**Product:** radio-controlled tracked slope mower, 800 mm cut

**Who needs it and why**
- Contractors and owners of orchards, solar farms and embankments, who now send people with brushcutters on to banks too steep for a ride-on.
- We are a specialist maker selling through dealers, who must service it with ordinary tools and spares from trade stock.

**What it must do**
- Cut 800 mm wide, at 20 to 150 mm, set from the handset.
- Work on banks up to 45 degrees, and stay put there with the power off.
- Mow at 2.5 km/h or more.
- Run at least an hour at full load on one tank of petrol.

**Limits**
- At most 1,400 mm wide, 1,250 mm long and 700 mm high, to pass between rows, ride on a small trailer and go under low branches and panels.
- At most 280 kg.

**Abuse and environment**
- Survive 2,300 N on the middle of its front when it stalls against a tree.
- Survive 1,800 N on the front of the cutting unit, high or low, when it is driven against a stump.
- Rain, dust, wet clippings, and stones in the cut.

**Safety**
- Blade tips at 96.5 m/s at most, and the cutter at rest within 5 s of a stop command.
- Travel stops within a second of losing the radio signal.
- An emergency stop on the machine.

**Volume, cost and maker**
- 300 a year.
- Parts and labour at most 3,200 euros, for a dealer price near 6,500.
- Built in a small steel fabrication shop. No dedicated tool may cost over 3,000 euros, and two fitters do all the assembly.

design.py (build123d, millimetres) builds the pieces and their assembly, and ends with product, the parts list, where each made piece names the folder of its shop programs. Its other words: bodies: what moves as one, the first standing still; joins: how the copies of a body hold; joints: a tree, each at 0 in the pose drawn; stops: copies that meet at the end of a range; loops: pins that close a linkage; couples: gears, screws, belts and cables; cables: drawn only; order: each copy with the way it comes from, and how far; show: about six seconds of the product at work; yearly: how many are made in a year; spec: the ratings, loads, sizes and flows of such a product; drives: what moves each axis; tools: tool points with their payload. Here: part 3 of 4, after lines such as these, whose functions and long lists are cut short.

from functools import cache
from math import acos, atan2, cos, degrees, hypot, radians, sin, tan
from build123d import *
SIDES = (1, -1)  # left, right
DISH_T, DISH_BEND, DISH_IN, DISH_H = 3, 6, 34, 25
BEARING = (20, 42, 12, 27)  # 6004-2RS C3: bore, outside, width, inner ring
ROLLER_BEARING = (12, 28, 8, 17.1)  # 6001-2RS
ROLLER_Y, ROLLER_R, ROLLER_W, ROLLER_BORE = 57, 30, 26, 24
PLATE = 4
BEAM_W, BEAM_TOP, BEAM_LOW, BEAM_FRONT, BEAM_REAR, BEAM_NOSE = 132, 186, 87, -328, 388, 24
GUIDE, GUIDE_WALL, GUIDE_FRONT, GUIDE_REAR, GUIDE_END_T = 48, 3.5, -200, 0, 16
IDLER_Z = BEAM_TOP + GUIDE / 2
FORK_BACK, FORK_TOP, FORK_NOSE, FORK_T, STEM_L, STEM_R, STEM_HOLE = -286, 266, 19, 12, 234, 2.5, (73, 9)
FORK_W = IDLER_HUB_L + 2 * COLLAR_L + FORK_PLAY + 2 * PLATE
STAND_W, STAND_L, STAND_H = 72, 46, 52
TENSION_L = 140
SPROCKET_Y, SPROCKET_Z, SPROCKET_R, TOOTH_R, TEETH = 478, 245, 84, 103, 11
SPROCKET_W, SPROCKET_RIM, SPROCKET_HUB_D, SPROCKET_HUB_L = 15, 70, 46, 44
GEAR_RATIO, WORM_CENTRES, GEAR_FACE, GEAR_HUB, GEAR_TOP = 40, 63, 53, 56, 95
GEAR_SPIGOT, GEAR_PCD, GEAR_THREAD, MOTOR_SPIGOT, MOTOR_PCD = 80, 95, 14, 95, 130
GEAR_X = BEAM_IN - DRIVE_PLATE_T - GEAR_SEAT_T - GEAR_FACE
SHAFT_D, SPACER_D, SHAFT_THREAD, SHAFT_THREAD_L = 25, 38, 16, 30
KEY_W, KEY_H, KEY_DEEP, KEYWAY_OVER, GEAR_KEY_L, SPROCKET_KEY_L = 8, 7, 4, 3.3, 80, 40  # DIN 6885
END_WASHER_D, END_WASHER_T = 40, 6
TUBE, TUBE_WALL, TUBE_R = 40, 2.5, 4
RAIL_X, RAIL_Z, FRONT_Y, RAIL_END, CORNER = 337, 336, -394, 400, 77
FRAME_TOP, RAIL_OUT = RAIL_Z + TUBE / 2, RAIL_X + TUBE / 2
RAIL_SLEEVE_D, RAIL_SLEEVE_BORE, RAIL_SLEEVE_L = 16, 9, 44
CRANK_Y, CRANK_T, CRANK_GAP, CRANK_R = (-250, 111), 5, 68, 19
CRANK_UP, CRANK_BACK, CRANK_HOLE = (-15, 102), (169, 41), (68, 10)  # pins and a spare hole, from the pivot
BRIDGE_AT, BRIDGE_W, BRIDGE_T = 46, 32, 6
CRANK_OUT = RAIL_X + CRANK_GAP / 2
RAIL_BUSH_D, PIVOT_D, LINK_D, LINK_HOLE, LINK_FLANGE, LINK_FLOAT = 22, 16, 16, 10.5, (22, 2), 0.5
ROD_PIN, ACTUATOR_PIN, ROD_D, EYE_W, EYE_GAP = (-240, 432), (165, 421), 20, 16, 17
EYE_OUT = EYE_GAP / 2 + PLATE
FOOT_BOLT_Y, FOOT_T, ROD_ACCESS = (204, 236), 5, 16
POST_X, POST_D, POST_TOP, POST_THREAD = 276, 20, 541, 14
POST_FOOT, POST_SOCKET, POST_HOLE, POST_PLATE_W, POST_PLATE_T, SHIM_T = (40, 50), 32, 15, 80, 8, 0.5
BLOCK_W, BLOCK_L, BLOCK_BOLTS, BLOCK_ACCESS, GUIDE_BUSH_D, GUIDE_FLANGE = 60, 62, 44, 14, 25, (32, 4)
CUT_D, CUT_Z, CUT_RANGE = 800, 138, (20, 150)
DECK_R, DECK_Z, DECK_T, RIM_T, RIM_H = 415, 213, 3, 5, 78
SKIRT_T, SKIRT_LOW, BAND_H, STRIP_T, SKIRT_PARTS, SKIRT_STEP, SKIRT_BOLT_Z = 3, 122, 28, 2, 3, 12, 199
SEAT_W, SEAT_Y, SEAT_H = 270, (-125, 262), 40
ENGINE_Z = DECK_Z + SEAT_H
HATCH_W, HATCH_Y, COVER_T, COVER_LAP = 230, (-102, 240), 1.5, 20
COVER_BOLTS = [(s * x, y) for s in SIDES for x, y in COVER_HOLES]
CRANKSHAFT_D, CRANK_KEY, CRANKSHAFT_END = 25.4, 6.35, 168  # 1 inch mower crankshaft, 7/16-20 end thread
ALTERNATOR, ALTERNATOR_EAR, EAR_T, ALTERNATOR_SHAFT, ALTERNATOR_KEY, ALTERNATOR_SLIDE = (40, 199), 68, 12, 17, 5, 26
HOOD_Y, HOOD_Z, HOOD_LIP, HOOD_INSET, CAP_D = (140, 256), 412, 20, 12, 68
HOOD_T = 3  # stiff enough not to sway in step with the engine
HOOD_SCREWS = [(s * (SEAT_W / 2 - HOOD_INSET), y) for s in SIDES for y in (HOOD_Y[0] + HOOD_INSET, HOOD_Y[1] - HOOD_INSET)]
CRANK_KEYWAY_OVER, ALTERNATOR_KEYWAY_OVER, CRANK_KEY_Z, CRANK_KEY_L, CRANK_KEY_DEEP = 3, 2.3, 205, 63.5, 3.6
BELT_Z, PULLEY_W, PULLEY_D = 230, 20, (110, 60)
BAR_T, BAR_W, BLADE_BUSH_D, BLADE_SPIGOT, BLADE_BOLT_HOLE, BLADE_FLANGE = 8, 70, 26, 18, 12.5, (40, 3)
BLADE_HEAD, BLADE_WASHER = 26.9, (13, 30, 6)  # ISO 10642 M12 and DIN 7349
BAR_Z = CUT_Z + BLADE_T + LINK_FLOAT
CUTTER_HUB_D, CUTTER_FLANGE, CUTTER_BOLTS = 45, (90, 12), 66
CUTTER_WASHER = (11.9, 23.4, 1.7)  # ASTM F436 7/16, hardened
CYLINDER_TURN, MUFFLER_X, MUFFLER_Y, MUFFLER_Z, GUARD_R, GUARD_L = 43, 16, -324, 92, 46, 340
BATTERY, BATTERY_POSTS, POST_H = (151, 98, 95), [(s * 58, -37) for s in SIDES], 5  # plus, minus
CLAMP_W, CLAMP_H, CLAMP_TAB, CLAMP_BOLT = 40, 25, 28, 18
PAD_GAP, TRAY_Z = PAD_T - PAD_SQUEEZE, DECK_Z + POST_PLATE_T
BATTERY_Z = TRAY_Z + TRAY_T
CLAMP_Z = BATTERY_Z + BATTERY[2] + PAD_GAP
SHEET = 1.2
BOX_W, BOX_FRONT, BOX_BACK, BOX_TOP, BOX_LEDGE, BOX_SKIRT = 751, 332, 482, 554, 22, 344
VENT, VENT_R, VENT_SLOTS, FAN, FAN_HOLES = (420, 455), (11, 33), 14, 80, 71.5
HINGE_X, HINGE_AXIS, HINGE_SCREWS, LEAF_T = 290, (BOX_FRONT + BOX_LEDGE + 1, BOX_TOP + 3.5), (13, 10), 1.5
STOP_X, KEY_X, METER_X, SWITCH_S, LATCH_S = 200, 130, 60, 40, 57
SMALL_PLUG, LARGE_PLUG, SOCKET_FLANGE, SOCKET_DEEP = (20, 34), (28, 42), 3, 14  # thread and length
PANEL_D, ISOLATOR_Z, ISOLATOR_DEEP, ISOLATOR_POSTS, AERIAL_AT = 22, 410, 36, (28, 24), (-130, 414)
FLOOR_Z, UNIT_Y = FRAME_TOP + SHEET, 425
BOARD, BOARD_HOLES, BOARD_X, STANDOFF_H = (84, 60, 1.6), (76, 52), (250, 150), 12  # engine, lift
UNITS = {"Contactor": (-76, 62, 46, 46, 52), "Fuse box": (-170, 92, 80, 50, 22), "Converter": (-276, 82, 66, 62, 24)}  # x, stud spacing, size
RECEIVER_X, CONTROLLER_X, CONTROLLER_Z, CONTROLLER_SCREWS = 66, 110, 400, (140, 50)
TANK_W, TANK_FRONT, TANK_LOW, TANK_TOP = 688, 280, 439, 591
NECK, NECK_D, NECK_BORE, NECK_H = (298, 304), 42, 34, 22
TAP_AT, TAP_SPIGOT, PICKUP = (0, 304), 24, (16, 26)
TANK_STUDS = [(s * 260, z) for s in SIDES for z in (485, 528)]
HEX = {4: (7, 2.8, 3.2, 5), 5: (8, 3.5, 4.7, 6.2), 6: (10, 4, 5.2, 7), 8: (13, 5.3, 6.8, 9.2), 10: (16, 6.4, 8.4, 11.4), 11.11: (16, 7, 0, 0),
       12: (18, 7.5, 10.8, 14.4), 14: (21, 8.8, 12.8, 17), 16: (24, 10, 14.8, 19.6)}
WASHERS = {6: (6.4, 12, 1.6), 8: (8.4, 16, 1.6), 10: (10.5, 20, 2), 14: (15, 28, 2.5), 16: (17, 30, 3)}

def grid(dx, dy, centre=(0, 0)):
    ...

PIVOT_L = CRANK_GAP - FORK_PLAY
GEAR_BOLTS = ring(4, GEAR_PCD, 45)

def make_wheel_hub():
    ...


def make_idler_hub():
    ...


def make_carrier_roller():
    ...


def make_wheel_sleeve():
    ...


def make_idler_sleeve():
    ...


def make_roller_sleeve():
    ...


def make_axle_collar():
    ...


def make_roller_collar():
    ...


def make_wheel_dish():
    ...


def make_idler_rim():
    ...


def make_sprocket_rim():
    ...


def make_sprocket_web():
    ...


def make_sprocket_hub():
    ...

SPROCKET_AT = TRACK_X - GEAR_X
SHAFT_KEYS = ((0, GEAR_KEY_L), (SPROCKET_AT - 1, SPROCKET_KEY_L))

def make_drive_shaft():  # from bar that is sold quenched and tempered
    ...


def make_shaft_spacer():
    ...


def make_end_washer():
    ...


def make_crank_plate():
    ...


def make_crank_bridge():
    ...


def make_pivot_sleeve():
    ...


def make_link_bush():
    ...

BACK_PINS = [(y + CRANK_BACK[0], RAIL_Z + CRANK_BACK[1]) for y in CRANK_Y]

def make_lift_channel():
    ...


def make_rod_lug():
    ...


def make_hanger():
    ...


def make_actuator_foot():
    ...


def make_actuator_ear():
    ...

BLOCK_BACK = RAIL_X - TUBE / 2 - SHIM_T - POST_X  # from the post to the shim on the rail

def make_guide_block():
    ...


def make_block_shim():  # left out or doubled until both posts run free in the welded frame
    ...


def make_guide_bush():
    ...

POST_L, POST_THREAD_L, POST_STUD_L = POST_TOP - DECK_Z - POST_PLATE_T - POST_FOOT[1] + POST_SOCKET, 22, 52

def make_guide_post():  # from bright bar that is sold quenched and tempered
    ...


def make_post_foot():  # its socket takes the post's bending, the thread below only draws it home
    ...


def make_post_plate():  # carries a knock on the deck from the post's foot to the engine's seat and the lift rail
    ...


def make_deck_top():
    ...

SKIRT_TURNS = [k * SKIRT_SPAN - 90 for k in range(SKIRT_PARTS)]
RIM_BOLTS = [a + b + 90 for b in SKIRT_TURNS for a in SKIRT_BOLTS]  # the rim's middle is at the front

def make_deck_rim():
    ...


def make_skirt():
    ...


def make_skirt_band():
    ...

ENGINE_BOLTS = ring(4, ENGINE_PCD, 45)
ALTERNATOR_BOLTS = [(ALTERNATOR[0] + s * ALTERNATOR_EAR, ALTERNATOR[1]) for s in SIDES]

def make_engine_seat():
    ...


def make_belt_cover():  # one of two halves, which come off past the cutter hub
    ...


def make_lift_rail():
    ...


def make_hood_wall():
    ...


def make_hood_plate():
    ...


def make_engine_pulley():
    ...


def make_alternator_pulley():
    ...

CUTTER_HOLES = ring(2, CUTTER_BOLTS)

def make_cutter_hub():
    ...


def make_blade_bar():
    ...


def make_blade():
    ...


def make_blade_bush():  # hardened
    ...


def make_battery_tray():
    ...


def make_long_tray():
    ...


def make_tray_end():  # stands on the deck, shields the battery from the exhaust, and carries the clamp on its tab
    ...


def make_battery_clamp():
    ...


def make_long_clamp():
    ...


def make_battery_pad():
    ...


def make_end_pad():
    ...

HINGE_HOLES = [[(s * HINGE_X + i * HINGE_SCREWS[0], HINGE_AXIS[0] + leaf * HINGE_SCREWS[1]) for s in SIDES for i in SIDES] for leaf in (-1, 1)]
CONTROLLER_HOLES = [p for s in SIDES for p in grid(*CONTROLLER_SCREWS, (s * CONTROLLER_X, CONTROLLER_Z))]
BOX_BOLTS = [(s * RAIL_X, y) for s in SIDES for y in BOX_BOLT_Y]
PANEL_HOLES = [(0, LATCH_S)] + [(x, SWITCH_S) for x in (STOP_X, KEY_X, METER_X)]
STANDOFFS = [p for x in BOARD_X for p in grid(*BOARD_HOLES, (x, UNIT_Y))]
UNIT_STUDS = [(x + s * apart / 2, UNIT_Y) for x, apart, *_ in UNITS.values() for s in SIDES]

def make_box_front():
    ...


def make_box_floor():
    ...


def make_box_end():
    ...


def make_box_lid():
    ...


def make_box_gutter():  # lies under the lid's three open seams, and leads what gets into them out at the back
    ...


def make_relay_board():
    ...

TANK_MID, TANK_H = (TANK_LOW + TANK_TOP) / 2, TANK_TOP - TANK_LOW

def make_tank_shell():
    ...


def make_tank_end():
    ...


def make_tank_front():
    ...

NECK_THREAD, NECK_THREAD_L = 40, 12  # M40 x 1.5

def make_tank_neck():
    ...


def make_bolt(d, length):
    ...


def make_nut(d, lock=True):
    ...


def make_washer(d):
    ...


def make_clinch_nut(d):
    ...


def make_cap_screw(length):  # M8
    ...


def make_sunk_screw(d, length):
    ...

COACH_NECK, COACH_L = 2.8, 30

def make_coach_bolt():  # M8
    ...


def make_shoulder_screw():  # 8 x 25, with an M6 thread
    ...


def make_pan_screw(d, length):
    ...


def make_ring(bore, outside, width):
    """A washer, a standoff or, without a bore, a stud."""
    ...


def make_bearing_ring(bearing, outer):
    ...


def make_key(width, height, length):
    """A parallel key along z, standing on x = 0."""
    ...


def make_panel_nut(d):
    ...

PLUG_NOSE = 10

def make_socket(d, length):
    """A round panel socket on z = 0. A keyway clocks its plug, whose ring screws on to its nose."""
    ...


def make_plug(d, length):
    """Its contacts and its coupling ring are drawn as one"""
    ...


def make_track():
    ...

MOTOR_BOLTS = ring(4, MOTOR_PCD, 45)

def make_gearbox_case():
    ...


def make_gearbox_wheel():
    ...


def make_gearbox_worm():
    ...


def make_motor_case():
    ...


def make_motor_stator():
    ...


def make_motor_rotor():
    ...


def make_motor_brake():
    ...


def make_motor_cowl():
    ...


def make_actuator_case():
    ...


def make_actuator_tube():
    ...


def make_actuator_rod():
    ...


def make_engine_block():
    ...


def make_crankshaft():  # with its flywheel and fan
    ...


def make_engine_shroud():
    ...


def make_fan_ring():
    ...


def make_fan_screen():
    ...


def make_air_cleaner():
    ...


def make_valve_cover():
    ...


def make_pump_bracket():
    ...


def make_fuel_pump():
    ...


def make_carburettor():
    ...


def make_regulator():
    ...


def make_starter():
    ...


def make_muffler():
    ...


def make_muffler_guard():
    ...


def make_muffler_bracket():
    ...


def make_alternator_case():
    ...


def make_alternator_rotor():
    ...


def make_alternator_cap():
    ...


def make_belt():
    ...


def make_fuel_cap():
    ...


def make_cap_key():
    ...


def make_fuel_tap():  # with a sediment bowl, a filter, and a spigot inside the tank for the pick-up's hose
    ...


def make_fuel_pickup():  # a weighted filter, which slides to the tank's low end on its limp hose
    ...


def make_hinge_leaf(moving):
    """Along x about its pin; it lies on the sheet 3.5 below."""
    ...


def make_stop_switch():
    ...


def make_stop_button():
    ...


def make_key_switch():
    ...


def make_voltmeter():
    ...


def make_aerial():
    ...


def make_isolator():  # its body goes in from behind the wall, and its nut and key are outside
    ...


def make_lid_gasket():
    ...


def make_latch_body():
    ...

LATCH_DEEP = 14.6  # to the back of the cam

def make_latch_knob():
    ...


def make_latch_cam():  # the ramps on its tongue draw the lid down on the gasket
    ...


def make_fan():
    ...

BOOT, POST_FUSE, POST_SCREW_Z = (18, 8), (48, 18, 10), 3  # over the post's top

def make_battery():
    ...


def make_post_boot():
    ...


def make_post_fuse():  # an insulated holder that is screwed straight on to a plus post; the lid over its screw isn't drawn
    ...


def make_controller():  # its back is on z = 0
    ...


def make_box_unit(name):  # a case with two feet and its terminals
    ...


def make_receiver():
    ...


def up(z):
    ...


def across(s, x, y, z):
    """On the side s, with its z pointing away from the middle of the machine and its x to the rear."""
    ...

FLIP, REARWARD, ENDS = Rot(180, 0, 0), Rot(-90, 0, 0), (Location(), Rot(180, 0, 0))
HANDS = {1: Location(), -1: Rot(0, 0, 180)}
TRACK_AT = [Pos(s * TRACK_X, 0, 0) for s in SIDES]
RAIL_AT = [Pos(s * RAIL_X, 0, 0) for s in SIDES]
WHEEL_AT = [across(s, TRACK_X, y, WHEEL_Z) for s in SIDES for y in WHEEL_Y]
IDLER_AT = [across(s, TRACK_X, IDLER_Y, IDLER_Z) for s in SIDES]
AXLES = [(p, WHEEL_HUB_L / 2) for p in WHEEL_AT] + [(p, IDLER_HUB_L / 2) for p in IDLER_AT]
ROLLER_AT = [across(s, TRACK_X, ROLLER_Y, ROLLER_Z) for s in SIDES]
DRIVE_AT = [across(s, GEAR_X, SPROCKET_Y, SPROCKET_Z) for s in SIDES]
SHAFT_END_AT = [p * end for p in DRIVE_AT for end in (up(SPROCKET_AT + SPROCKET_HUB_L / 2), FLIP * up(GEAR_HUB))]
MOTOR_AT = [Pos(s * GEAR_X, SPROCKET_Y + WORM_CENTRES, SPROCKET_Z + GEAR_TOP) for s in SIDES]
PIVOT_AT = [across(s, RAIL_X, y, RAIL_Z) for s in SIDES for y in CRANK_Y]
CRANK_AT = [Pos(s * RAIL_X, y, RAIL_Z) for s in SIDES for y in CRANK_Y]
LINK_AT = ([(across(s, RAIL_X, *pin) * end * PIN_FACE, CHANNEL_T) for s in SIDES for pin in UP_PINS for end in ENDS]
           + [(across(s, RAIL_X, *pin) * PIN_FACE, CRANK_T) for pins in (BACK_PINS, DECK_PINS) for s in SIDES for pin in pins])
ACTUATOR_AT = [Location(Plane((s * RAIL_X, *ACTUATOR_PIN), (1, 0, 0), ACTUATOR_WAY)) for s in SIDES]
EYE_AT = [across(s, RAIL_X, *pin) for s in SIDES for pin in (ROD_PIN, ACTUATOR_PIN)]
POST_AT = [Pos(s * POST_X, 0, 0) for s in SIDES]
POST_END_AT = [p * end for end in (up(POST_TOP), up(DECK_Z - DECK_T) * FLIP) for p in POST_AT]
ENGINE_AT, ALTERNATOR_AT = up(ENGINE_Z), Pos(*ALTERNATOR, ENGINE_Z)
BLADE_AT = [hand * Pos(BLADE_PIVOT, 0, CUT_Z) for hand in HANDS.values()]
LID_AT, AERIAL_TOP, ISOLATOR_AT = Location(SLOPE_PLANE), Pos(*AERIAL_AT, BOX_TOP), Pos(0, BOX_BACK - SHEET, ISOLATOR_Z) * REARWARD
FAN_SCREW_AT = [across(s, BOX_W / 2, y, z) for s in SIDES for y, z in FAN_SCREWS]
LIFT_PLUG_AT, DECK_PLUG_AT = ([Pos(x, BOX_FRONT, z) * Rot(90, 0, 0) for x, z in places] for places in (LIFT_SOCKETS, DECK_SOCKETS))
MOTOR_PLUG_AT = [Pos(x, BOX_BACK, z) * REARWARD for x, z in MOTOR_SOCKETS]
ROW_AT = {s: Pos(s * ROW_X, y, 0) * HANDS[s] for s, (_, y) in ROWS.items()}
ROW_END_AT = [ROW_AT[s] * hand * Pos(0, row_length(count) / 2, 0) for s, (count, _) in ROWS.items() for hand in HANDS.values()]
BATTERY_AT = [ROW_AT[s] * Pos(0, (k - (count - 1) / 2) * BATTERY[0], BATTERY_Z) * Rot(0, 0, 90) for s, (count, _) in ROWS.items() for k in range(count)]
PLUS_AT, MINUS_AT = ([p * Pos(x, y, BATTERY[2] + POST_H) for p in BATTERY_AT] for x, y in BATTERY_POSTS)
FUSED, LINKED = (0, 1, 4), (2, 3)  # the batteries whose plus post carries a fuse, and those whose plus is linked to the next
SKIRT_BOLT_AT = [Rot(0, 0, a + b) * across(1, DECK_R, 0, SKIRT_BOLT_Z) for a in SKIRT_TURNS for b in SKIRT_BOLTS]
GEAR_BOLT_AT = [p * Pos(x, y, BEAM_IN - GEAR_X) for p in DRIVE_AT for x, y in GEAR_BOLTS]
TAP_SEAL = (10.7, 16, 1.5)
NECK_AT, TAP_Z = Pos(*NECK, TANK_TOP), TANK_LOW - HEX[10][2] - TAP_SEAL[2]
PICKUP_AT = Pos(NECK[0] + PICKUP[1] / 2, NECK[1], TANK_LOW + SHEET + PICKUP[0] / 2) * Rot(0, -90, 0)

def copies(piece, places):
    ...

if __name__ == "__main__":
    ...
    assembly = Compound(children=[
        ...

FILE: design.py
        *copies(make_bolt(16, TENSION_L), [p * Pos(0, FORK_BACK + STEM_L + TENSION_L, IDLER_Z) * REARWARD for p in TRACK_AT]),  # Tension screw
        *copies(make_nut(16, False), [p * Pos(0, GUIDE_REAR + GUIDE_END_T, IDLER_Z) * REARWARD for p in TRACK_AT]),  # Tension nut
        *copies(make_wheel_hub(), WHEEL_AT),  # Wheel hub
        *copies(make_wheel_dish(), [p * end * up(DISH_IN) for p in WHEEL_AT for end in ENDS]),  # Wheel dish
        *copies(make_wheel_sleeve(), WHEEL_AT),  # Wheel sleeve
        *copies(make_idler_hub(), IDLER_AT),  # Idler hub
        *copies(make_idler_rim(), IDLER_AT),  # Idler rim
        *copies(make_idler_sleeve(), IDLER_AT),  # Idler sleeve
        *copies(make_bearing_ring(BEARING, False), [p * end * up(half - BEARING[2]) for p, half in AXLES for end in ENDS]),  # Wheel bearing inner
        *copies(make_bearing_ring(BEARING, True), [p * end * up(half - BEARING[2]) for p, half in AXLES for end in ENDS]),  # Wheel bearing outer
        *copies(make_axle_collar(), [p * end * up(half) for p, half in AXLES for end in ENDS]),  # Axle collar
        *copies(make_bolt(16, 160), [p * FLIP * up(BEAM_W / 2) for p in WHEEL_AT]),  # Wheel bolt
        *copies(make_bolt(16, 130), [p * FLIP * up(FORK_W / 2) for p in IDLER_AT]),  # Idler bolt
        *copies(make_washer(16), [p * up(BEAM_W / 2) for p in WHEEL_AT]),  # Wheel washer
        *copies(make_nut(16), [p * up(BEAM_W / 2 + WASHERS[16][2]) for p in WHEEL_AT]),  # Wheel nut
        *copies(make_washer(16), [p * up(FORK_W / 2) for p in IDLER_AT]),  # Idler washer
        *copies(make_nut(16), [p * up(FORK_W / 2 + WASHERS[16][2]) for p in IDLER_AT]),  # Idler nut
        *copies(make_carrier_roller(), ROLLER_AT),  # Carrier roller
        *copies(make_roller_sleeve(), ROLLER_AT),  # Roller sleeve
        *copies(make_bearing_ring(ROLLER_BEARING, False), [p * end * up(ROLLER_W / 2 - ROLLER_BEARING[2]) for p in ROLLER_AT for end in ENDS]),  # Roller bearing inner
        *copies(make_bearing_ring(ROLLER_BEARING, True), [p * end * up(ROLLER_W / 2 - ROLLER_BEARING[2]) for p in ROLLER_AT for end in ENDS]),  # Roller bearing outer
        *copies(make_roller_collar(), [p * end * up(ROLLER_W / 2) for p in ROLLER_AT for end in ENDS]),  # Roller collar
        *copies(make_cap_screw(85), [p * up(STAND_W / 2) for p in ROLLER_AT]),  # Roller screw
        *copies(make_nut(8), [p * FLIP * up(STAND_W / 2) for p in ROLLER_AT]),  # Roller nut
        *copies(make_gearbox_case(), [Pos(s * GEAR_X, SPROCKET_Y, SPROCKET_Z) for s in SIDES]),  # Gearbox case
        *copies(make_gearbox_wheel(), DRIVE_AT),  # Gearbox wheel
        *copies(make_gearbox_worm(), [p * up(-GEAR_TOP) for p in MOTOR_AT]),  # Gearbox worm
        *copies(make_washer(8), GEAR_BOLT_AT),  # Gearbox washer
        *copies(make_bolt(8, 30), [p * up(WASHERS[8][2]) for p in GEAR_BOLT_AT]),  # Gearbox bolt
        *copies(make_motor_case(), [p * HANDS[s] for p, s in zip(MOTOR_AT, SIDES)]),  # Motor case
        *copies(make_motor_stator(), MOTOR_AT),  # Motor stator
        *copies(make_motor_rotor(), MOTOR_AT),  # Motor rotor
        *copies(make_motor_brake(), MOTOR_AT),  # Motor brake
        *copies(make_motor_cowl(), MOTOR_AT),  # Motor cowl
        *copies(make_bolt(8, 20), [p * Pos(x, y, 10) for p in MOTOR_AT for x, y in MOTOR_BOLTS]),  # Motor bolt
        *copies(make_drive_shaft(), DRIVE_AT),  # Drive shaft
        *copies(make_key(KEY_W, KEY_H, GEAR_KEY_L), [p * Pos(SHAFT_D / 2 - KEY_DEEP, 0, 0) for p in DRIVE_AT]),  # Gearbox key
        *copies(make_key(KEY_W, KEY_H, SPROCKET_KEY_L), [p * Pos(SHAFT_D / 2 - KEY_DEEP, 0, SHAFT_KEYS[1][0]) for p in DRIVE_AT]),  # Sprocket key
        *copies(make_shaft_spacer(), [p * up(GEAR_HUB) for p in DRIVE_AT]),  # Shaft spacer
        *copies(make_sprocket_hub(), [p * up(SPROCKET_AT - SPROCKET_HUB_L / 2) for p in DRIVE_AT]),  # Sprocket hub
        *copies(make_sprocket_web(), [p * up(SPROCKET_AT) for p in DRIVE_AT]),  # Sprocket web
        *copies(make_sprocket_rim(), [p * up(SPROCKET_AT) for p in DRIVE_AT]),  # Sprocket rim
        *copies(make_end_washer(), SHAFT_END_AT),  # End washer
        *copies(make_nut(16), [p * up(END_WASHER_T) for p in SHAFT_END_AT]),  # Shaft nut
        *copies(make_track(), TRACK_AT),  # Track
        *copies(make_crank_plate(), [p * Pos(s * i * (CRANK_GAP + CRANK_T) / 2, 0, 0) for p, s in zip(CRANK_AT, (1, 1, -1, -1)) for i in SIDES]),  # Crank plate
        *copies(make_crank_bridge(), [p * Rot(degrees(atan2(-CRANK_UP[0], CRANK_UP[1])), 0, 0) * Pos(0, PLATE - CRANK_R, BRIDGE_AT) for p in CRANK_AT]),  # Crank bridge
        *copies(make_pivot_sleeve(), [p * up(-PIVOT_L / 2) for p in PIVOT_AT]),  # Pivot sleeve
        *copies(make_bolt(10, 100), [p * FLIP * up(CRANK_GAP / 2 + CRANK_T) for p in PIVOT_AT]),  # Pivot bolt
        *copies(make_washer(10), [p * up(CRANK_GAP / 2 + CRANK_T) for p in PIVOT_AT]),  # Pivot washer
        *copies(make_nut(10), [p * up(CRANK_GAP / 2 + CRANK_T + WASHERS[10][2]) for p in PIVOT_AT]),  # Pivot nut
        *copies(make_lift_channel(), RAIL_AT),  # Lift channel
        *copies(make_rod_lug(), [p * Pos(i * (EYE_GAP + PLATE) / 2, 0, 0) for p in RAIL_AT for i in SIDES]),  # Rod lug
        *copies(make_hanger(), [Pos(s * (CRANK_OUT + 1.5 * CRANK_T + LINK_FLOAT), *pin) for s in SIDES for pin in BACK_PINS]),  # Hanger
        *copies(make_link_bush(), [p for p, _ in LINK_AT]),  # Link bush
        *copies(make_bolt(10, 30), [p * FLIP * up(LINK_FLANGE[1]) for p, _ in LINK_AT]),  # Link bolt
        *copies(make_nut(10), [p * up(CRANK_T + 2 * LINK_FLOAT + t) for p, t in LINK_AT]),  # Link nut
        *copies(make_actuator_case(), ACTUATOR_AT),  # Actuator case
        *copies(make_actuator_tube(), ACTUATOR_AT),  # Actuator tube
        *copies(make_actuator_rod(), ACTUATOR_AT),  # Actuator rod
        *copies(make_actuator_foot(), [p * up(FRAME_TOP) for p in RAIL_AT]),  # Actuator foot
        *copies(make_actuator_ear(), [p * Pos(i * (EYE_GAP + PLATE) / 2, 0, 0) for p in RAIL_AT for i in SIDES]),  # Actuator ear
        *copies(make_shoulder_screw(), [p * up(EYE_OUT) for p in EYE_AT]),  # Eye screw
        *copies(make_nut(6), [p * FLIP * up(EYE_OUT) for p in EYE_AT]),  # Eye nut
        *copies(make_cap_screw(60), [p * Pos(0, y, FRAME_TOP + FOOT_T) for p in RAIL_AT for y in FOOT_BOLT_Y]),  # Foot screw
        *copies(make_nut(8), [p * Pos(0, y, FRAME_TOP - RAIL_SLEEVE_L) * FLIP for p in RAIL_AT for y in FOOT_BOLT_Y]),  # Foot nut
        *copies(make_guide_block(), [p * up(RAIL_Z) * HANDS[s] for p, s in zip(POST_AT, SIDES)]),  # Guide block
        *copies(make_block_shim(), [across(s, POST_X + BLOCK_BACK, 0, RAIL_Z) for s in SIDES]),  # Block shim
        *copies(make_guide_bush(), [p * up(FRAME_TOP) * FLIP for p in POST_AT]),  # Guide bush
        *copies(make_cap_screw(20), [across(s, RAIL_OUT - TUBE + TUBE_WALL, i * BLOCK_BOLTS / 2, RAIL_Z) for s in SIDES for i in SIDES]),  # Block screw
        *copies(make_guide_post(), [p * up(POST_TOP - POST_L) for p in POST_AT]),  # Guide post
        *copies(make_post_plate(), [p * up(DECK_Z) * HANDS[s] for p, s in zip(POST_AT, SIDES)]),  # Post plate
        *copies(make_post_foot(), [p * up(DECK_Z + POST_PLATE_T) for p in POST_AT]),  # Post foot
        *copies(make_washer(POST_THREAD), POST_END_AT),  # Post washer
        *copies(make_nut(POST_THREAD), [p * up(WASHERS[POST_THREAD][2]) for p in POST_END_AT]),  # Post nut
        up(DECK_Z) * make_deck_top(),  # Deck top-1
        Rot(0, 0, -90) * make_deck_rim(),  # Deck rim-1

        ENGINE_AT * make_engine_seat(),  # Engine seat-1
        *copies(make_lift_rail(), [Pos(s * (CRANK_OUT + CRANK_T / 2), 0, 0) for s in SIDES]),  # Lift rail
        *copies(make_skirt(), [Rot(0, 0, a) for a in SKIRT_TURNS]),  # Skirt
        *copies(make_skirt_band(), [Rot(0, 0, a) for a in SKIRT_TURNS]),  # Skirt band
        *copies(make_bolt(6, 20), [p * up(SKIRT_T + STRIP_T) for p in SKIRT_BOLT_AT]),  # Skirt bolt
        *copies(make_nut(6), [p * FLIP * up(RIM_T) for p in SKIRT_BOLT_AT]),  # Skirt nut
        *copies(make_belt_cover(), [up(DECK_Z - DECK_T - COVER_T / 2) * Rot(0, a, 0) for a in (0, 180)]),  # Belt cover
        *copies(make_bolt(6, 10), [Pos(x, y, DECK_Z - DECK_T - COVER_T) * FLIP for x, y in COVER_BOLTS]),  # Cover bolt
        *copies(make_clinch_nut(6), [Pos(x, y, DECK_Z) for x, y in COVER_BOLTS]),  # Cover nut
        *copies(make_hood_wall(), [Pos(s * SEAT_W / 2, sum(HOOD_Y) / 2, 0) * HANDS[s] for s in SIDES]),  # Hood wall
        up(HOOD_Z) * make_hood_plate(),  # Hood plate-1
        *copies(make_pan_screw(5, 16), [Pos(x, y, HOOD_Z) for x, y in HOOD_SCREWS]),  # Hood screw
        *copies(make_nut(5), [Pos(x, y, HOOD_Z - 2 * HOOD_T) * FLIP for x, y in HOOD_SCREWS]),  # Hood nut
        ENGINE_AT * make_engine_block(),  # Engine block-1
        ENGINE_AT * make_crankshaft(),  # Crankshaft-1
        ENGINE_AT * make_engine_shroud(),  # Engine shroud-1
        ENGINE_AT * make_fan_ring(),  # Fan ring-1
        ENGINE_AT * make_fan_screen(),  # Fan screen-1
        ENGINE_AT * make_air_cleaner(),  # Air cleaner-1
        ENGINE_AT * make_valve_cover(),  # Valve cover-1
        ENGINE_AT * make_pump_bracket(),  # Pump bracket-1
        ENGINE_AT * make_fuel_pump(),  # Fuel pump-1
        ENGINE_AT * make_carburettor(),  # Carburettor-1
        ENGINE_AT * make_regulator(),  # Regulator-1
        ENGINE_AT * make_starter(),  # Starter-1
        ENGINE_AT * Pos(MUFFLER_X, 0, 0) * make_muffler(),  # Muffler-1
        ENGINE_AT * Pos(MUFFLER_X, 0, 0) * make_muffler_guard(),  # Muffler guard-1
        ENGINE_AT * make_muffler_bracket(),  # Muffler bracket-1
        *copies(make_bolt(8, 16), [Pos(x, y, ENGINE_Z - DECK_T) * FLIP for x, y in ENGINE_BOLTS]),  # Engine bolt
        ALTERNATOR_AT * make_alternator_case(),  # Alternator case-1
        ALTERNATOR_AT * make_alternator_rotor(),  # Alternator rotor-1
        ALTERNATOR_AT * make_alternator_cap(),  # Alternator cap-1
        *copies(make_coach_bolt(), [Pos(x, y, ENGINE_Z - DECK_T) * FLIP for x, y in ALTERNATOR_BOLTS]),  # Alternator bolt
        *copies(make_washer(8), [Pos(x, y, ENGINE_Z + EAR_T) for x, y in ALTERNATOR_BOLTS]),  # Alternator washer
        *copies(make_nut(8), [Pos(x, y, ENGINE_Z + EAR_T + WASHERS[8][2]) for x, y in ALTERNATOR_BOLTS]),  # Alternator nut
        Pos(*ALTERNATOR, BELT_Z) * make_alternator_pulley(),  # Alternator pulley-1
        Pos(*ALTERNATOR, BELT_Z - PULLEY_W / 2) * FLIP * make_ring(8.4, 24, 2),  # Pulley washer-1
        Pos(*ALTERNATOR, BELT_Z - PULLEY_W / 2 - 2) * FLIP * make_bolt(8, 16),  # Pulley bolt-1
        up(BELT_Z) * make_engine_pulley(),  # Engine pulley-1
        up(BELT_Z) * make_belt(),  # Belt-1
        Pos(CRANKSHAFT_D / 2 - CRANK_KEY_DEEP, 0, CRANK_KEY_Z) * make_key(CRANK_KEY, CRANK_KEY, CRANK_KEY_L),  # Crankshaft key-1
        up(BAR_Z + BAR_T + CUTTER_FLANGE[1]) * make_cutter_hub(),  # Cutter hub-1
        up(BAR_Z) * make_blade_bar(),  # Blade bar-1
        *copies(make_bolt(10, 20), [Pos(x, y, BAR_Z) * FLIP for x, y in CUTTER_HOLES]),  # Bar bolt
        up(BAR_Z) * FLIP * make_ring(*CUTTER_WASHER),  # Cutter washer-1
        up(BAR_Z - CUTTER_WASHER[2]) * FLIP * make_bolt(11.11, 50.8),  # Cutter bolt-1
        *copies(make_blade(), BLADE_AT),  # Blade
        *copies(make_blade_bush(), BLADE_AT),  # Blade bush
        *copies(make_sunk_screw(12, 40), [p * FLIP * up(BLADE_FLANGE[1]) for p in BLADE_AT]),  # Blade bolt
        *copies(make_ring(*BLADE_WASHER), [p * up(BAR_Z + BAR_T - CUT_Z) for p in BLADE_AT]),  # Blade washer
        *copies(make_nut(12), [p * up(BAR_Z + BAR_T - CUT_Z + BLADE_WASHER[2]) for p in BLADE_AT]),  # Blade nut
        ROW_AT[1] * up(TRAY_Z) * make_battery_tray(),  # Battery tray-1
        ROW_AT[-1] * up(TRAY_Z) * make_long_tray(),  # Long tray-1
        *copies(make_tray_end(), [p * up(DECK_Z) for p in ROW_END_AT]),  # Tray end
        *copies(make_clinch_nut(6), [p * Pos(0, CLAMP_BOLT, CLAMP_Z - DECK_T) * FLIP for p in ROW_END_AT]),  # Clamp nut
        *copies(make_end_pad(), [p * up(BATTERY_Z + BATTERY[2] / 2) * REARWARD for p in ROW_END_AT]),  # End pad
        *copies(make_battery(), BATTERY_AT),  # Battery
        *copies(make_battery_pad(), [p * up(CLAMP_Z - BATTERY_Z) for p in BATTERY_AT]),  # Battery pad
        ROW_AT[1] * up(CLAMP_Z) * make_battery_clamp(),  # Battery clamp-1
        ROW_AT[-1] * up(CLAMP_Z) * make_long_clamp(),  # Long clamp-1
        *copies(make_bolt(6, 12), [p * Pos(0, CLAMP_BOLT, CLAMP_Z + DECK_T) for p in ROW_END_AT]),  # Clamp bolt
        PLUS_AT[FUSED[0]] * make_post_fuse(),  # Starter fuse-1
        PLUS_AT[FUSED[1]] * make_post_fuse(),  # Link fuse-1
        PLUS_AT[FUSED[2]] * make_post_fuse(),  # Main fuse-1
        *copies(make_pan_screw(5, 10), [PLUS_AT[k] * up(POST_SCREW_Z) for k in FUSED]),  # Post screw
        *copies(make_post_boot(), MINUS_AT + [PLUS_AT[k] for k in LINKED]),  # Post boot
        make_box_front(),  # Box front-1
        make_box_floor(),  # Box floor-1
        *copies(make_box_end(), [Pos(s * (BOX_W + SHEET) / 2, 0, 0) for s in SIDES]),  # Box end
        make_box_gutter(),  # Box gutter-1
        make_lid_gasket(),  # Lid gasket-1
        make_box_lid(),  # Box lid-1
        *copies(make_washer(8), [Pos(x, y, FLOOR_Z) for x, y in BOX_BOLTS]),  # Box washer
        *copies(make_bolt(8, 60), [Pos(x, y, FLOOR_Z + WASHERS[8][2]) for x, y in BOX_BOLTS]),  # Box bolt
        *copies(make_nut(8), [Pos(x, y, FRAME_TOP - RAIL_SLEEVE_L) * FLIP for x, y in BOX_BOLTS]),  # Box nut
        *copies(make_hinge_leaf(False), [Pos(s * HINGE_X, *HINGE_AXIS) for s in SIDES]),  # Hinge leaf
        *copies(make_hinge_leaf(True), [Pos(s * HINGE_X, *HINGE_AXIS) for s in SIDES]),  # Hinge flap
        *copies(make_pan_screw(4, 5), [Pos(x, y, BOX_TOP + LEAF_T) for leaf in HINGE_HOLES for x, y in leaf]),  # Hinge screw
        *copies(make_clinch_nut(4), [Pos(x, y, BOX_TOP - SHEET) * FLIP for leaf in HINGE_HOLES for x, y in leaf]),  # Hinge nut
        LID_AT * Pos(0, LATCH_S) * make_latch_body(),  # Latch body-1
        LID_AT * Pos(0, LATCH_S) * make_latch_knob(),  # Latch knob-1
        LID_AT * Pos(0, LATCH_S) * make_latch_cam(),  # Latch cam-1
        LID_AT * Pos(0, LATCH_S, -LATCH_DEEP) * FLIP * make_pan_screw(5, 8),  # Latch screw-1
        *copies(make_panel_nut(PANEL_D), [LID_AT * Pos(x, y, -SHEET) * FLIP for x, y in PANEL_HOLES] + [AERIAL_TOP * FLIP * up(SHEET), ISOLATOR_AT * up(SHEET)]),  # Panel nut
        AERIAL_TOP * make_aerial(),  # Aerial-1
        ISOLATOR_AT * make_isolator(),  # Isolator-1
        LID_AT * Pos(STOP_X, SWITCH_S) * make_stop_switch(),  # Stop switch-1
        LID_AT * Pos(STOP_X, SWITCH_S) * make_stop_button(),  # Stop button-1
        LID_AT * Pos(KEY_X, SWITCH_S) * make_key_switch(),  # Key switch-1
        LID_AT * Pos(METER_X, SWITCH_S) * make_voltmeter(),  # Voltmeter-1
        *copies(make_fan(), [across(s, BOX_W / 2, *VENT) * FLIP for s in SIDES]),  # Fan
        *copies(make_pan_screw(4, 35), [p * up(SHEET) for p in FAN_SCREW_AT]),  # Fan screw
        *copies(make_nut(4), [p * FLIP * up(25) for p in FAN_SCREW_AT]),  # Fan nut
        *copies(make_socket(*SMALL_PLUG), LIFT_PLUG_AT),  # Lift socket
        *copies(make_plug(*SMALL_PLUG), LIFT_PLUG_AT),  # Lift plug
        *copies(make_panel_nut(SMALL_PLUG[0]), [p * FLIP * up(SHEET) for p in LIFT_PLUG_AT]),  # Small socket nut
        *copies(make_socket(*LARGE_PLUG), DECK_PLUG_AT),  # Deck socket
        *copies(make_plug(*LARGE_PLUG), DECK_PLUG_AT),  # Deck plug
        *copies(make_socket(*LARGE_PLUG), MOTOR_PLUG_AT),  # Motor socket
        *copies(make_plug(*LARGE_PLUG), MOTOR_PLUG_AT),  # Motor plug
        *copies(make_panel_nut(LARGE_PLUG[0]), [p * FLIP * up(SHEET) for p in DECK_PLUG_AT + MOTOR_PLUG_AT]),  # Large socket nut
        *copies(make_controller(), [Pos(s * CONTROLLER_X, BOX_FRONT + SHEET, CONTROLLER_Z) * REARWARD for s in SIDES]),  # Controller
        *copies(make_pan_screw(4, 10), [Pos(x, BOX_FRONT, z) * Rot(90, 0, 0) for x, z in CONTROLLER_HOLES]),  # Controller screw
        *copies(make_ring(3, 4.2, STANDOFF_H), [Pos(x, y, FRAME_TOP) for x, y in STANDOFFS]),  # Standoff
        *copies(make_relay_board(), [Pos(x, UNIT_Y, FRAME_TOP + STANDOFF_H) for x in BOARD_X]),  # Relay board
        *copies(make_pan_screw(3, 6), [Pos(x, y, FRAME_TOP + STANDOFF_H + BOARD[2]) for x, y in STANDOFFS]),  # Board screw
        Pos(UNITS["Contactor"][0], UNIT_Y, FLOOR_Z) * make_box_unit("Contactor"),  # Contactor-1
        Pos(UNITS["Converter"][0], UNIT_Y, FLOOR_Z) * make_box_unit("Converter"),  # Converter-1
        Pos(UNITS["Fuse box"][0], UNIT_Y, FLOOR_Z) * make_box_unit("Fuse box"),  # Fuse box-1
        *copies(make_ring(0, 4, 12), [Pos(x, y, FRAME_TOP) for x, y in UNIT_STUDS]),  # Unit stud
        *copies(make_nut(4), [Pos(x, y, FLOOR_Z + 3) for x, y in UNIT_STUDS]),  # Unit nut
        Pos(RECEIVER_X, UNIT_Y, FLOOR_Z) * make_receiver(),  # Receiver-1
        make_tank_shell(),  # Tank shell-1
        *copies(make_tank_end(), [Pos(s * (TANK_W - SHEET) / 2, 0, 0) for s in SIDES]),  # Tank end
        Pos(0, TANK_FRONT, TANK_MID) * Rot(90, 0, 0) * make_tank_front(),  # Tank front-1
        NECK_AT * make_tank_neck(),  # Tank neck-1
        NECK_AT * make_fuel_cap(),  # Fuel cap-1
        NECK_AT * make_cap_key(),  # Cap key-1
        Pos(*TAP_AT, TAP_Z + TAP_SEAL[2]) * make_nut(10, False),  # Tap nut-1
        Pos(*TAP_AT, TAP_Z) * make_ring(*TAP_SEAL),  # Tap seal-1
        Pos(*TAP_AT, TAP_Z) * make_fuel_tap(),  # Fuel tap-1
        PICKUP_AT * make_fuel_pickup(),  # Fuel pickup-1
        *copies(make_ring(0, 6, 12), [Pos(x, BOX_FRONT, z) * REARWARD for x, z in TANK_STUDS]),  # Tank stud
        *copies(make_nut(6), [Pos(x, BOX_FRONT + SHEET, z) * REARWARD for x, z in TANK_STUDS]),  # Tank nut
    ])


# ---------------------------------------------------------------- the product

BLACK, ZINC, DARK, GREY = "#16171a paint", "zinc steel", "#1b1c1f plastic", "#3c3e47 plastic"
S235, DC01, CUTTING, ALUMINIUM = "mild steel S235", "steel DC01", "free-cutting steel 11SMnPb30", "aluminium 6061-T6"
MADE = {
    (S235, BLACK): """Front bar, Ballast, Corner bar, Side rail, Rear bar, Rail cap, Rail bush, Rail sleeve, Front leg, Rear leg, Middle brace, Track beam, Drive plate, Gear seat, Gusset,
        Idler guide, Guide end, Roller stand, Roller fork, Fork cheek, Fork back, Idler stem, Idler hub, Idler rim, Crank plate, Crank bridge,
        Lift channel, Rod lug, Hanger, Actuator foot, Actuator ear, Post plate, Post foot, Deck top, Deck rim, Engine seat, Lift rail, Skirt band, Hood wall, Hood plate, Tank neck,
        Battery tray, Long tray, Tray end, Battery clamp, Long clamp""",
    (DC01, BLACK): "Belt cover, Box front, Box floor, Box end, Box lid, Box gutter, Tank shell, Tank end, Tank front",
    (S235, ZINC): "Wheel hub, Wheel sleeve, Idler sleeve, Sprocket web",
    (DC01, ZINC): "Wheel dish, Block shim",
    ("structural steel S355", ZINC): "Sprocket hub, Sprocket rim, Shaft spacer, End washer, Blade bar",
    (CUTTING, ZINC): "Axle collar, Roller collar, Roller sleeve, Pivot sleeve, Link bush",
    ("alloy steel 42CrMo4", ZINC): "Drive shaft, Guide post",
    ("steel C45", ZINC): "Cutter hub",
    ("steel C45", "blackened steel"): "Blade bush",
    ("wear steel 450 HB", "blackened steel"): "Blade",
    (ALUMINIUM, "black paint"): "Guide block",
    (ALUMINIUM, "aluminium"): "Engine pulley, Alternator pulley",
    ("phosphor bronze", "bronze"): "Guide bush",
    ("acetal (POM)", "#c9cfb4 plastic"): "Carrier roller",
    ("rubber EPDM", "#17281f rubber"): "Skirt",
    ("foam", "black foam"): "Battery pad, End pad",
    ("FR4", "green"): "Relay board",
}
# Bolts from M6 are of grade 8.8, the blades' of 10.9. Every screw that has no lock nut goes in with thread-locking compound.
# The M16 axle bolts work in shear, and are tightened to 60 N m only: 19 kN, half of what the sleeves' shoulders bear.
STANDARD = {
    f"ISO4017 M16x{TENSION_L}": "Tension screw", "ISO4017 M16x160": "Wheel bolt", "ISO4017 M16x130": "Idler bolt", "ISO10642 M12x40": "Blade bolt",
    "ISO4017 M10x100": "Pivot bolt", "ISO4017 M10x30": "Link bolt", "ISO4017 M10x20": "Bar bolt", "ISO4017 M8x60": "Box bolt", "ISO4017 M8x30": "Gearbox bolt",
    "ISO4017 M8x20": "Motor bolt", "ISO4017 M8x16": "Engine bolt, Pulley bolt", "ISO4017 M6x20": "Skirt bolt", "ISO4017 M6x12": "Clamp bolt", "ISO4017 M6x10": "Cover bolt",
    "ISO4762 M8x85": "Roller screw", "ISO4762 M8x60": "Foot screw", "ISO4762 M8x20": "Block screw, Ballast screw", "ISO7045 M4x5": "Hinge screw", "ISO7045 M5x10": "Post screw",
    "ISO7045 M5x16": "Hood screw", "ISO7045 M5x8": "Latch screw", "ISO7045 M4x35": "Fan screw", "ISO7045 M4x10": "Controller screw", "ISO7045 M3x6": "Board screw",
    "ISO4032 M16": "Tension nut", "ISO7040 M16": "Wheel nut, Idler nut, Shaft nut", "ISO7040 M14": "Post nut", "ISO7040 M12": "Blade nut",
    "ISO7040 M10": "Pivot nut, Link nut", "ISO7040 M8": "Roller nut, Foot nut, Box nut, Alternator nut", "ISO7040 M6": "Eye nut, Tank nut, Skirt nut", "ISO7040 M5": "Hood nut", "ISO10511 M4": "Fan nut, Unit nut",
    "ISO7089 M16": "Wheel washer, Idler washer", "ISO7089 M14": "Post washer", "ISO7089 M10": "Pivot washer", "ISO7089 M8": "Alternator washer, Gearbox washer, Box washer",
    "STUD M4x12": "Unit stud", f"STANDOFF M3x{STANDOFF_H}": "Standoff", "CLINCH M6": "Cover nut, Clamp nut", "CLINCH M4": "Hinge nut",
}


def thread(d, pitch, a, b, male=False):
    return {"male": male, "d": d, "pitch": pitch, "from": list(a), "to": list(b)}


# Bought units: each part's material, finish and grams
UNIT_PARTS = {
    "rubber track 150 x 60 x 41 with steel cores and cords": {"Track": ("rubber", "#46474c rubber", 13000)},
    "NMRV063 worm gearbox 40:1, 25 bore, oil filled": {"Gearbox case": ("aluminium", "#25262a paint", 3700), "Gearbox wheel": ("bronze", "bronze", 1600), "Gearbox worm": ("steel", "steel", 900)},
    "brushless motor 48 V 1500 W 3000 rpm with Hall sensors and spring brake 48 V": {
        "Motor case": ("aluminium", "aluminium", 1250), "Motor stator": ("steel", "copper", 2850), "Motor rotor": ("steel", "steel", 1650),
        "Motor brake": ("steel", "blackened steel", 800), "Motor cowl": ("steel", GREY, 200)},
    "linear actuator 24 V 1500 N, 76 stroke, self-locking screw and limit switches": {
        "Actuator case": ("zinc", "#26272b paint", 800), "Actuator tube": ("aluminium", "aluminium", 400), "Actuator rod": ("stainless steel", "chrome", 350)},
    "petrol motor, four-stroke, 452 cm3, vertical shaft, electric start 12 V, with run relay, charging regulator and muffler": {
        "Engine block": ("aluminium", "#8d8f92 paint", 16500), "Crankshaft": ("steel", "blackened steel", 9500), "Engine shroud": ("PA6-GF30", GREY, 900),
        "Fan ring": ("PA6-GF30", "#d8504c plastic", 80), "Fan screen": ("PA6-GF30", GREY, 90), "Air cleaner": ("PA6-GF30", GREY, 700),
        "Valve cover": ("aluminium", "aluminium", 350), "Pump bracket": ("steel", ZINC, 150), "Fuel pump": ("PA6-GF30", DARK, 120),
        "Carburettor": ("zinc", "#1b1c1f paint", 700), "Regulator": ("aluminium", "#77787c paint", 200), "Starter": ("steel", "#a9abae paint", 1700),
        "Muffler": ("steel", "blackened steel", 1700), "Muffler guard": ("steel", "#3a3b42 paint", 600), "Muffler bracket": ("steel", "#6f8088 paint", 100)},
    "alternator 56 V 1500 W with regulator": {"Alternator case": ("aluminium", "#303135 paint", 3300), "Alternator rotor": ("steel", "steel", 2100), "Alternator cap": ("PA6-GF30", "#d62a28 plastic", 50)},
    "ball bearing 6004-2RS C3, 20 x 42 x 12": {"Wheel bearing inner": ("steel", "steel", 22), "Wheel bearing outer": ("steel", "steel", 47)},
    "ball bearing 6001-2RS, 12 x 28 x 8": {"Roller bearing inner": ("steel", "steel", 7), "Roller bearing outer": ("steel", "steel", 15)},
    "shoulder screw ISO 7379 8 x 25, M6": {"Eye screw": ("steel", ZINC, 20)},
    "V belt XPZ 662": {"Belt": ("rubber", "black rubber", 45)},
    "parallel key DIN 6885 A 8 x 7 x 80": {"Gearbox key": ("steel", "steel", 34)},
    "parallel key DIN 6885 A 8 x 7 x 40": {"Sprocket key": ("steel", "steel", 17)},
    "parallel key 1/4 x 1/4 x 2 1/2 inch": {"Crankshaft key": ("steel", "steel", 20)},
    "hexagon bolt 7/16-20 UNF x 2 inch, grade 8": {"Cutter bolt": ("steel", ZINC, 50)},
    "hardened washer ASTM F436 7/16 inch": {"Cutter washer": ("steel", ZINC, 4)},
    "large washer ISO 7093 M8": {"Pulley washer": ("steel", ZINC, 6)},
    "thick washer DIN 7349 M12": {"Blade washer": ("steel", ZINC, 27)},
    "coach bolt ISO 8678 M8 x 30": {"Alternator bolt": ("steel", ZINC, 16)},
    "self-adhesive EPDM sponge strip 8 x 4": {"Lid gasket": ("foam", "black foam", 5)},
    "torque hinge 40 x 32, 1 N m": {"Hinge leaf": ("stainless steel", "black paint", 14), "Hinge flap": ("stainless steel", "black paint", 10)},
    "quarter-turn cam latch with wing knob and detent": {"Latch body": ("zinc", "chrome", 30), "Latch knob": ("zinc", "chrome", 18)},
    "cranked latch cam with square hole": {"Latch cam": ("steel", ZINC, 8)},
    "panel nut M22 x 1.5": {"Panel nut": ("brass", "chrome", 8)},
    "emergency stop switch 22 mm, 2 NC, 10 A": {"Stop switch": ("PA6", "#e8b23a plastic", 50), "Stop button": ("PA6", "#d62a28 plastic", 12)},
    "key switch 22 mm, two poles, 60 V 5 A": {"Key switch": ("PA6", "chrome", 60)},
    "panel voltmeter 22 mm, 6 to 100 V": {"Voltmeter": ("PA6", DARK, 20)},
    "fan 80 x 80 x 25, 24 V 2 W, IP55, with dust mesh": {"Fan": ("PBT", DARK, 80)},
    "battery isolator, two poles, 58 V 150 A": {"Isolator": ("PA6", "#d62a28 plastic", 140)},
    "panel aerial 2.4 GHz, M22, with its coaxial lead": {"Aerial": ("ABS", DARK, 25)},
    "keyed panel socket M20, IP67, 2 x 10 A": {"Lift socket": ("PA6", DARK, 10)},
    "keyed plug M20, IP67, 2 x 10 A, with conduit grip": {"Lift plug": ("PA6", DARK, 14)},
    "keyed panel socket M28, IP67, 100 A and 3 x 10 A, coded left or right": {"Deck socket": ("PA6", DARK, 35)},
    "keyed plug M28, IP67, 100 A and 3 x 10 A, coded left or right, with grip for conduit AD18.5": {"Deck plug": ("PA6", DARK, 45)},
    "keyed panel socket M28, IP67, 3 x 50 A and 7 x 5 A": {"Motor socket": ("PA6", DARK, 35)},
    "keyed plug M28, IP67, 3 x 50 A and 7 x 5 A, with cable grip": {"Motor plug": ("PA6", DARK, 45)},
    "lock nut M20 x 1.5": {"Small socket nut": ("PA6", DARK, 1)},
    "lock nut M28 x 1.5": {"Large socket nut": ("PA6", DARK, 2)},
    "brushless motor controller 48 V 50 A with radio input and 48 V brake output": {"Controller": ("aluminium", "aluminium", 480)},
    "sealed lead-acid battery 12 V 12 Ah with M5 terminals": {"Battery": ("ABS", DARK, 3600)},
    "battery post fuse 58 V, two ways: 150 and 5 A": {"Starter fuse": ("PA6", DARK, 35)},
    "battery post fuse 58 V, 100 A": {"Link fuse": ("PA6", DARK, 30)},
    "battery post fuse 58 V, two ways: 100 and 40 A": {"Main fuse": ("PA6", DARK, 35)},
    "push-on battery terminal boot": {"Post boot": ("rubber", "black rubber", 3)},
    "contactor 48 V 100 A": {"Contactor": ("PA6", DARK, 280)},
    "DC-DC converter 48 V to 24 V 10 A": {"Converter": ("aluminium", "aluminium", 260)},
    "fuse box 58 V: one way of 3 A, and three on one bar of 10, 60 and 60 A": {"Fuse box": ("PA6", DARK, 140)},
    "radio receiver 2.4 GHz, 6 channels, 5 V, with fail-safe": {"Receiver": ("ABS", DARK, 15)},
    "locking fuel cap M40 x 1.5 with NBR gasket and roll-over vent, whose float shuts it against petrol": {"Fuel cap": ("zinc", "#2fa5d2 paint", 140), "Cap key": ("steel", "steel", 10)},
    "fuel tap M10 with filter bowl": {"Fuel tap": ("zinc", ZINC, 70)},
    "weighted fuel pick-up with sintered filter": {"Fuel pickup": ("bronze", "bronze", 28)},
    "bonded seal M10, steel ring with NBR lip": {"Tap seal": ("steel", ZINC, 1)},
    "weld nut DIN 929 M10": {"Tap nut": ("steel", BLACK, 10)},
    "weld stud M6 x 12": {"Tank stud": ("steel", "steel", 3)},
}
PLUGS = {"Lift": SMALL_PLUG[0], "Deck": LARGE_PLUG[0], "Motor": LARGE_PLUG[0]}
THREADS = {
    "Gearbox case": [thread(8, 1.25, (s * GEAR_FACE, y, z), (s * (GEAR_FACE - GEAR_THREAD), y, z)) for s in SIDES for y, z in GEAR_BOLTS]
    + [thread(8, 1.25, (x, y + WORM_CENTRES, GEAR_TOP), (x, y + WORM_CENTRES, GEAR_TOP - 14)) for x, y in MOTOR_BOLTS],
    "Engine block": [thread(8, 1.25, (*p, 0), (*p, 14)) for p in ENGINE_BOLTS],
    "Crankshaft": [thread(11.11, 1.27, (0, 0, CRANKSHAFT_END - ENGINE_Z), (0, 0, CRANKSHAFT_END - ENGINE_Z + 32))],
    "Cutter bolt": [thread(11.11, 1.27, (0, 0, 0), (0, 0, -50.8), True)],
    "Eye screw": [thread(6, 1, (0, 0, -2 * EYE_OUT), (0, 0, -2 * EYE_OUT - 11), True)],
    "Alternator bolt": [thread(8, 1.25, (0, 0, -EAR_T), (0, 0, -COACH_L), True)],
    "Battery": [thread(5, 0.8, (*p, BATTERY[2] + POST_H), (*p, BATTERY[2] + POST_H - 10)) for p in BATTERY_POSTS],
    "Alternator rotor": [thread(8, 1.25, (0, 0, BELT_Z - PULLEY_W / 2 - ENGINE_Z), (0, 0, BELT_Z + PULLEY_W / 2 - ENGINE_Z - 2))],
    "Controller": [thread(4, 0.7, (*p, 0), (*p, 10)) for p in grid(*CONTROLLER_SCREWS)],
    "Fuel cap": [thread(NECK_THREAD, 1.5, (0, 0, NECK_H - 9), (0, 0, NECK_H))],
    "Fuel tap": [thread(10, 1.5, (0, 0, 0), (0, 0, 10), True)],
    "Tap nut": [thread(10, 1.5, (0, 0, 0), (0, 0, HEX[10][2]))],
    "Tank stud": [thread(6, 1, (0, 0, 0), (0, 0, 12), True)],
    **{f"{name} socket": [thread(d, 1.5, (0, 0, 0), (0, 0, -SOCKET_DEEP), True), thread(d, 1.5, (0, 0, SOCKET_FLANGE), (0, 0, SOCKET_FLANGE + PLUG_NOSE), True)] for name, d in PLUGS.items()},
    **{f"{name} plug": [thread(d, 1.5, (0, 0, SOCKET_FLANGE + 1), (0, 0, SOCKET_FLANGE + PLUG_NOSE))] for name, d in PLUGS.items()},
    "Small socket nut": [thread(SMALL_PLUG[0], 1.5, (0, 0, 0), (0, 0, 4))],
    "Large socket nut": [thread(LARGE_PLUG[0], 1.5, (0, 0, 0), (0, 0, 4))],
    "Isolator": [thread(PANEL_D, 1.5, (0, 0, 0), (0, 0, 12), True)],
    "Panel nut": [thread(PANEL_D, 1.5, (0, 0, 0), (0, 0, 4))],
    **{name: [thread(PANEL_D, 1.5, (0, 0, 0), (0, 0, -12), True)] for name in ("Latch body", "Stop switch", "Key switch", "Voltmeter", "Aerial")},
    "Latch knob": [thread(5, 0.8, (0, 0, -LATCH_DEEP), (0, 0, -4))],
    "Guide end": [thread(16, 2, (0, 0, 0), (0, 0, GUIDE_END_T))],
    "Guide post": [thread(POST_THREAD, 2, (0, 0, -4), (0, 0, -POST_STUD_L), True), thread(POST_THREAD, 2, (0, 0, POST_L + 4), (0, 0, POST_L + POST_THREAD_L), True)],
}


def names(text):
    return [name.strip() for name in text.split(",")]


pieces = {name: {"folder": name.lower().replace(" ", "_"), "material": material, "finish": finish} for (material, finish), text in MADE.items() for name in names(text)}
pieces |= {name: {"bought": size} for size, text in STANDARD.items() for name in names(text)}
pieces |= {name: {"bought": unit, "material": material, "finish": finish, "grams": grams} for unit, parts in UNIT_PARTS.items() for name, (material, finish, grams) in parts.items()}
for name in names("Idler bolt, Idler washer, Idler nut, Shaft nut"):
    pieces[name]["finish"] = "blackened steel"
for name, listed in THREADS.items():
    pieces[name]["threads"] = listed


def c(name, *numbers):
    return [f"{name}-{n}" for n in numbers or (1,)]


def each(text, *numbers):
    return [copy for name in names(text) for copy in c(name, *numbers)]


def nth(k, size):
    """The numbers of the k-th set of size copies."""
    return range((k - 1) * size + 1, k * size + 1)


def first(count):
    return nth(1, count)


def put(what, way=None, travel=60):
    return {"put": [what] if isinstance(what, str) else what, **({"from": list(way), "travel": travel} if way else {})}


def group(name, steps, way=None, travel=60):
    return [{"group": name, "steps": steps}, put("@" + name, way, travel)]


def join(kind, ones, others):
    joins.extend([a, b, kind] for a in ones for b in others)


def joint(name, kind, on, members, at, axis, **more):
    """A joint, and the body of the same name that it moves."""
    bodies[name] = members
    joints.append({"name": name, "type": kind, "on": on, "moves": name, "at": list(at), "axis": list(axis), **more})


def with_bearings(hub, sleeve, kind, collar, k, out, inward):
    """Presses the k-th pair of bearings into a hub round its sleeve, and the collars on behind them."""
    a, b = nth(k, 2)
    join("press", [hub], c(f"{kind} bearing outer", a, b))
    join("press", [sleeve], c(f"{kind} bearing inner", a, b) + c(collar, a, b))
    rings = f"{kind} bearing inner, {kind} bearing outer"
    return [put(each(rings, a), out, 20), put(sleeve, inward, 140), put(each(rings, b), inward, 40), put(c(collar, a), out, 25), put(c(collar, b), inward, 25)]


X, Y, Z, UP, DOWN, AHEAD, BEHIND = (1, 0, 0), (0, 1, 0), (0, 0, 1), (0, 0, 1), (0, 0, -1), (0, -1, 0), (0, 1, 0)
bodies, joins, joints, loops, couples, stops, drives = {"frame": []}, [], [], [], [], [], []
welding, running_gear, lift_gear, hanging, tracks_on, lift_rails = [put("Rear bar-1")], [], [], [], [], []
ENGINE, ALTERNATOR_PARTS = (each(", ".join(parts)) for unit, parts in UNIT_PARTS.items() if unit.startswith(("petrol", "alternator")))
LIFT_RANGE = [CUT_RANGE[0] - CUT_Z, CUT_RANGE[1] - CUT_Z]
ROD_RANGE, CRANK_RANGE = [-68.6, 7.4], [-39.6, 4.2]  # what that takes at the rods, whose limit switches end the lift, and at the cranks

# The deck hangs on four hangers and slides on its two posts; engine, cutter, alternator and batteries ride on it.
BATTERIES, COVER_SCREWS, BOOTS = first(len(BATTERY_AT)), first(len(COVER_BOLTS)), first(len(MINUS_AT) + len(LINKED))
POST_FUSES = each("Starter fuse, Link fuse, Main fuse")
joint("deck", "slide", "frame", each("Deck top, Deck rim, Engine seat, Hood plate, Alternator case, Alternator cap, Belt, Battery tray, Long tray, Battery clamp, Long clamp")
      + [copy for copy in ENGINE if copy != "Crankshaft-1"] + each("Guide post, Post plate, Post foot, Lift rail, Hood wall, Belt cover, Alternator washer, Alternator bolt, Alternator nut", 1, 2)
      + each("Skirt, Skirt band", *first(SKIRT_PARTS)) + each("Skirt bolt, Skirt nut", *first(len(RIM_BOLTS))) + each("Cover bolt, Cover nut", *COVER_SCREWS)
      + each("Hood screw, Hood nut, Engine bolt, Post washer, Post nut, Tray end, End pad, Clamp nut, Clamp bolt", *first(4))
      + each("Battery, Battery pad", *BATTERIES) + POST_FUSES + c("Post screw", *first(len(FUSED))) + c("Post boot", *BOOTS),
      (POST_X, 0, RAIL_Z), Z, range=LIFT_RANGE)
joint("cutter", "hinge", "deck", each("Crankshaft, Crankshaft key, Engine pulley, Cutter hub, Blade bar, Cutter washer, Cutter bolt") + each("Bar bolt, Blade bush, Blade bolt, Blade washer, Blade nut", 1, 2), (0, 0, ENGINE_Z), Z)
joint("alternator", "hinge", "deck", each("Alternator rotor, Alternator pulley, Pulley washer, Pulley bolt"), (*ALTERNATOR, ENGINE_Z), Z)
couples.append({"follows": "alternator", "drive": "cutter", "between": ["Alternator pulley-1", "Engine pulley-1"], "belt": "Belt-1"})
drives.append({"joint": "cutter", "by": ["Engine block-1", "Crankshaft-1"], "rated": 26, "peak": 30, "speed": 2200 * 6})  # the governor is sealed there, for 92.8 m/s at the corner of a blade that swings back
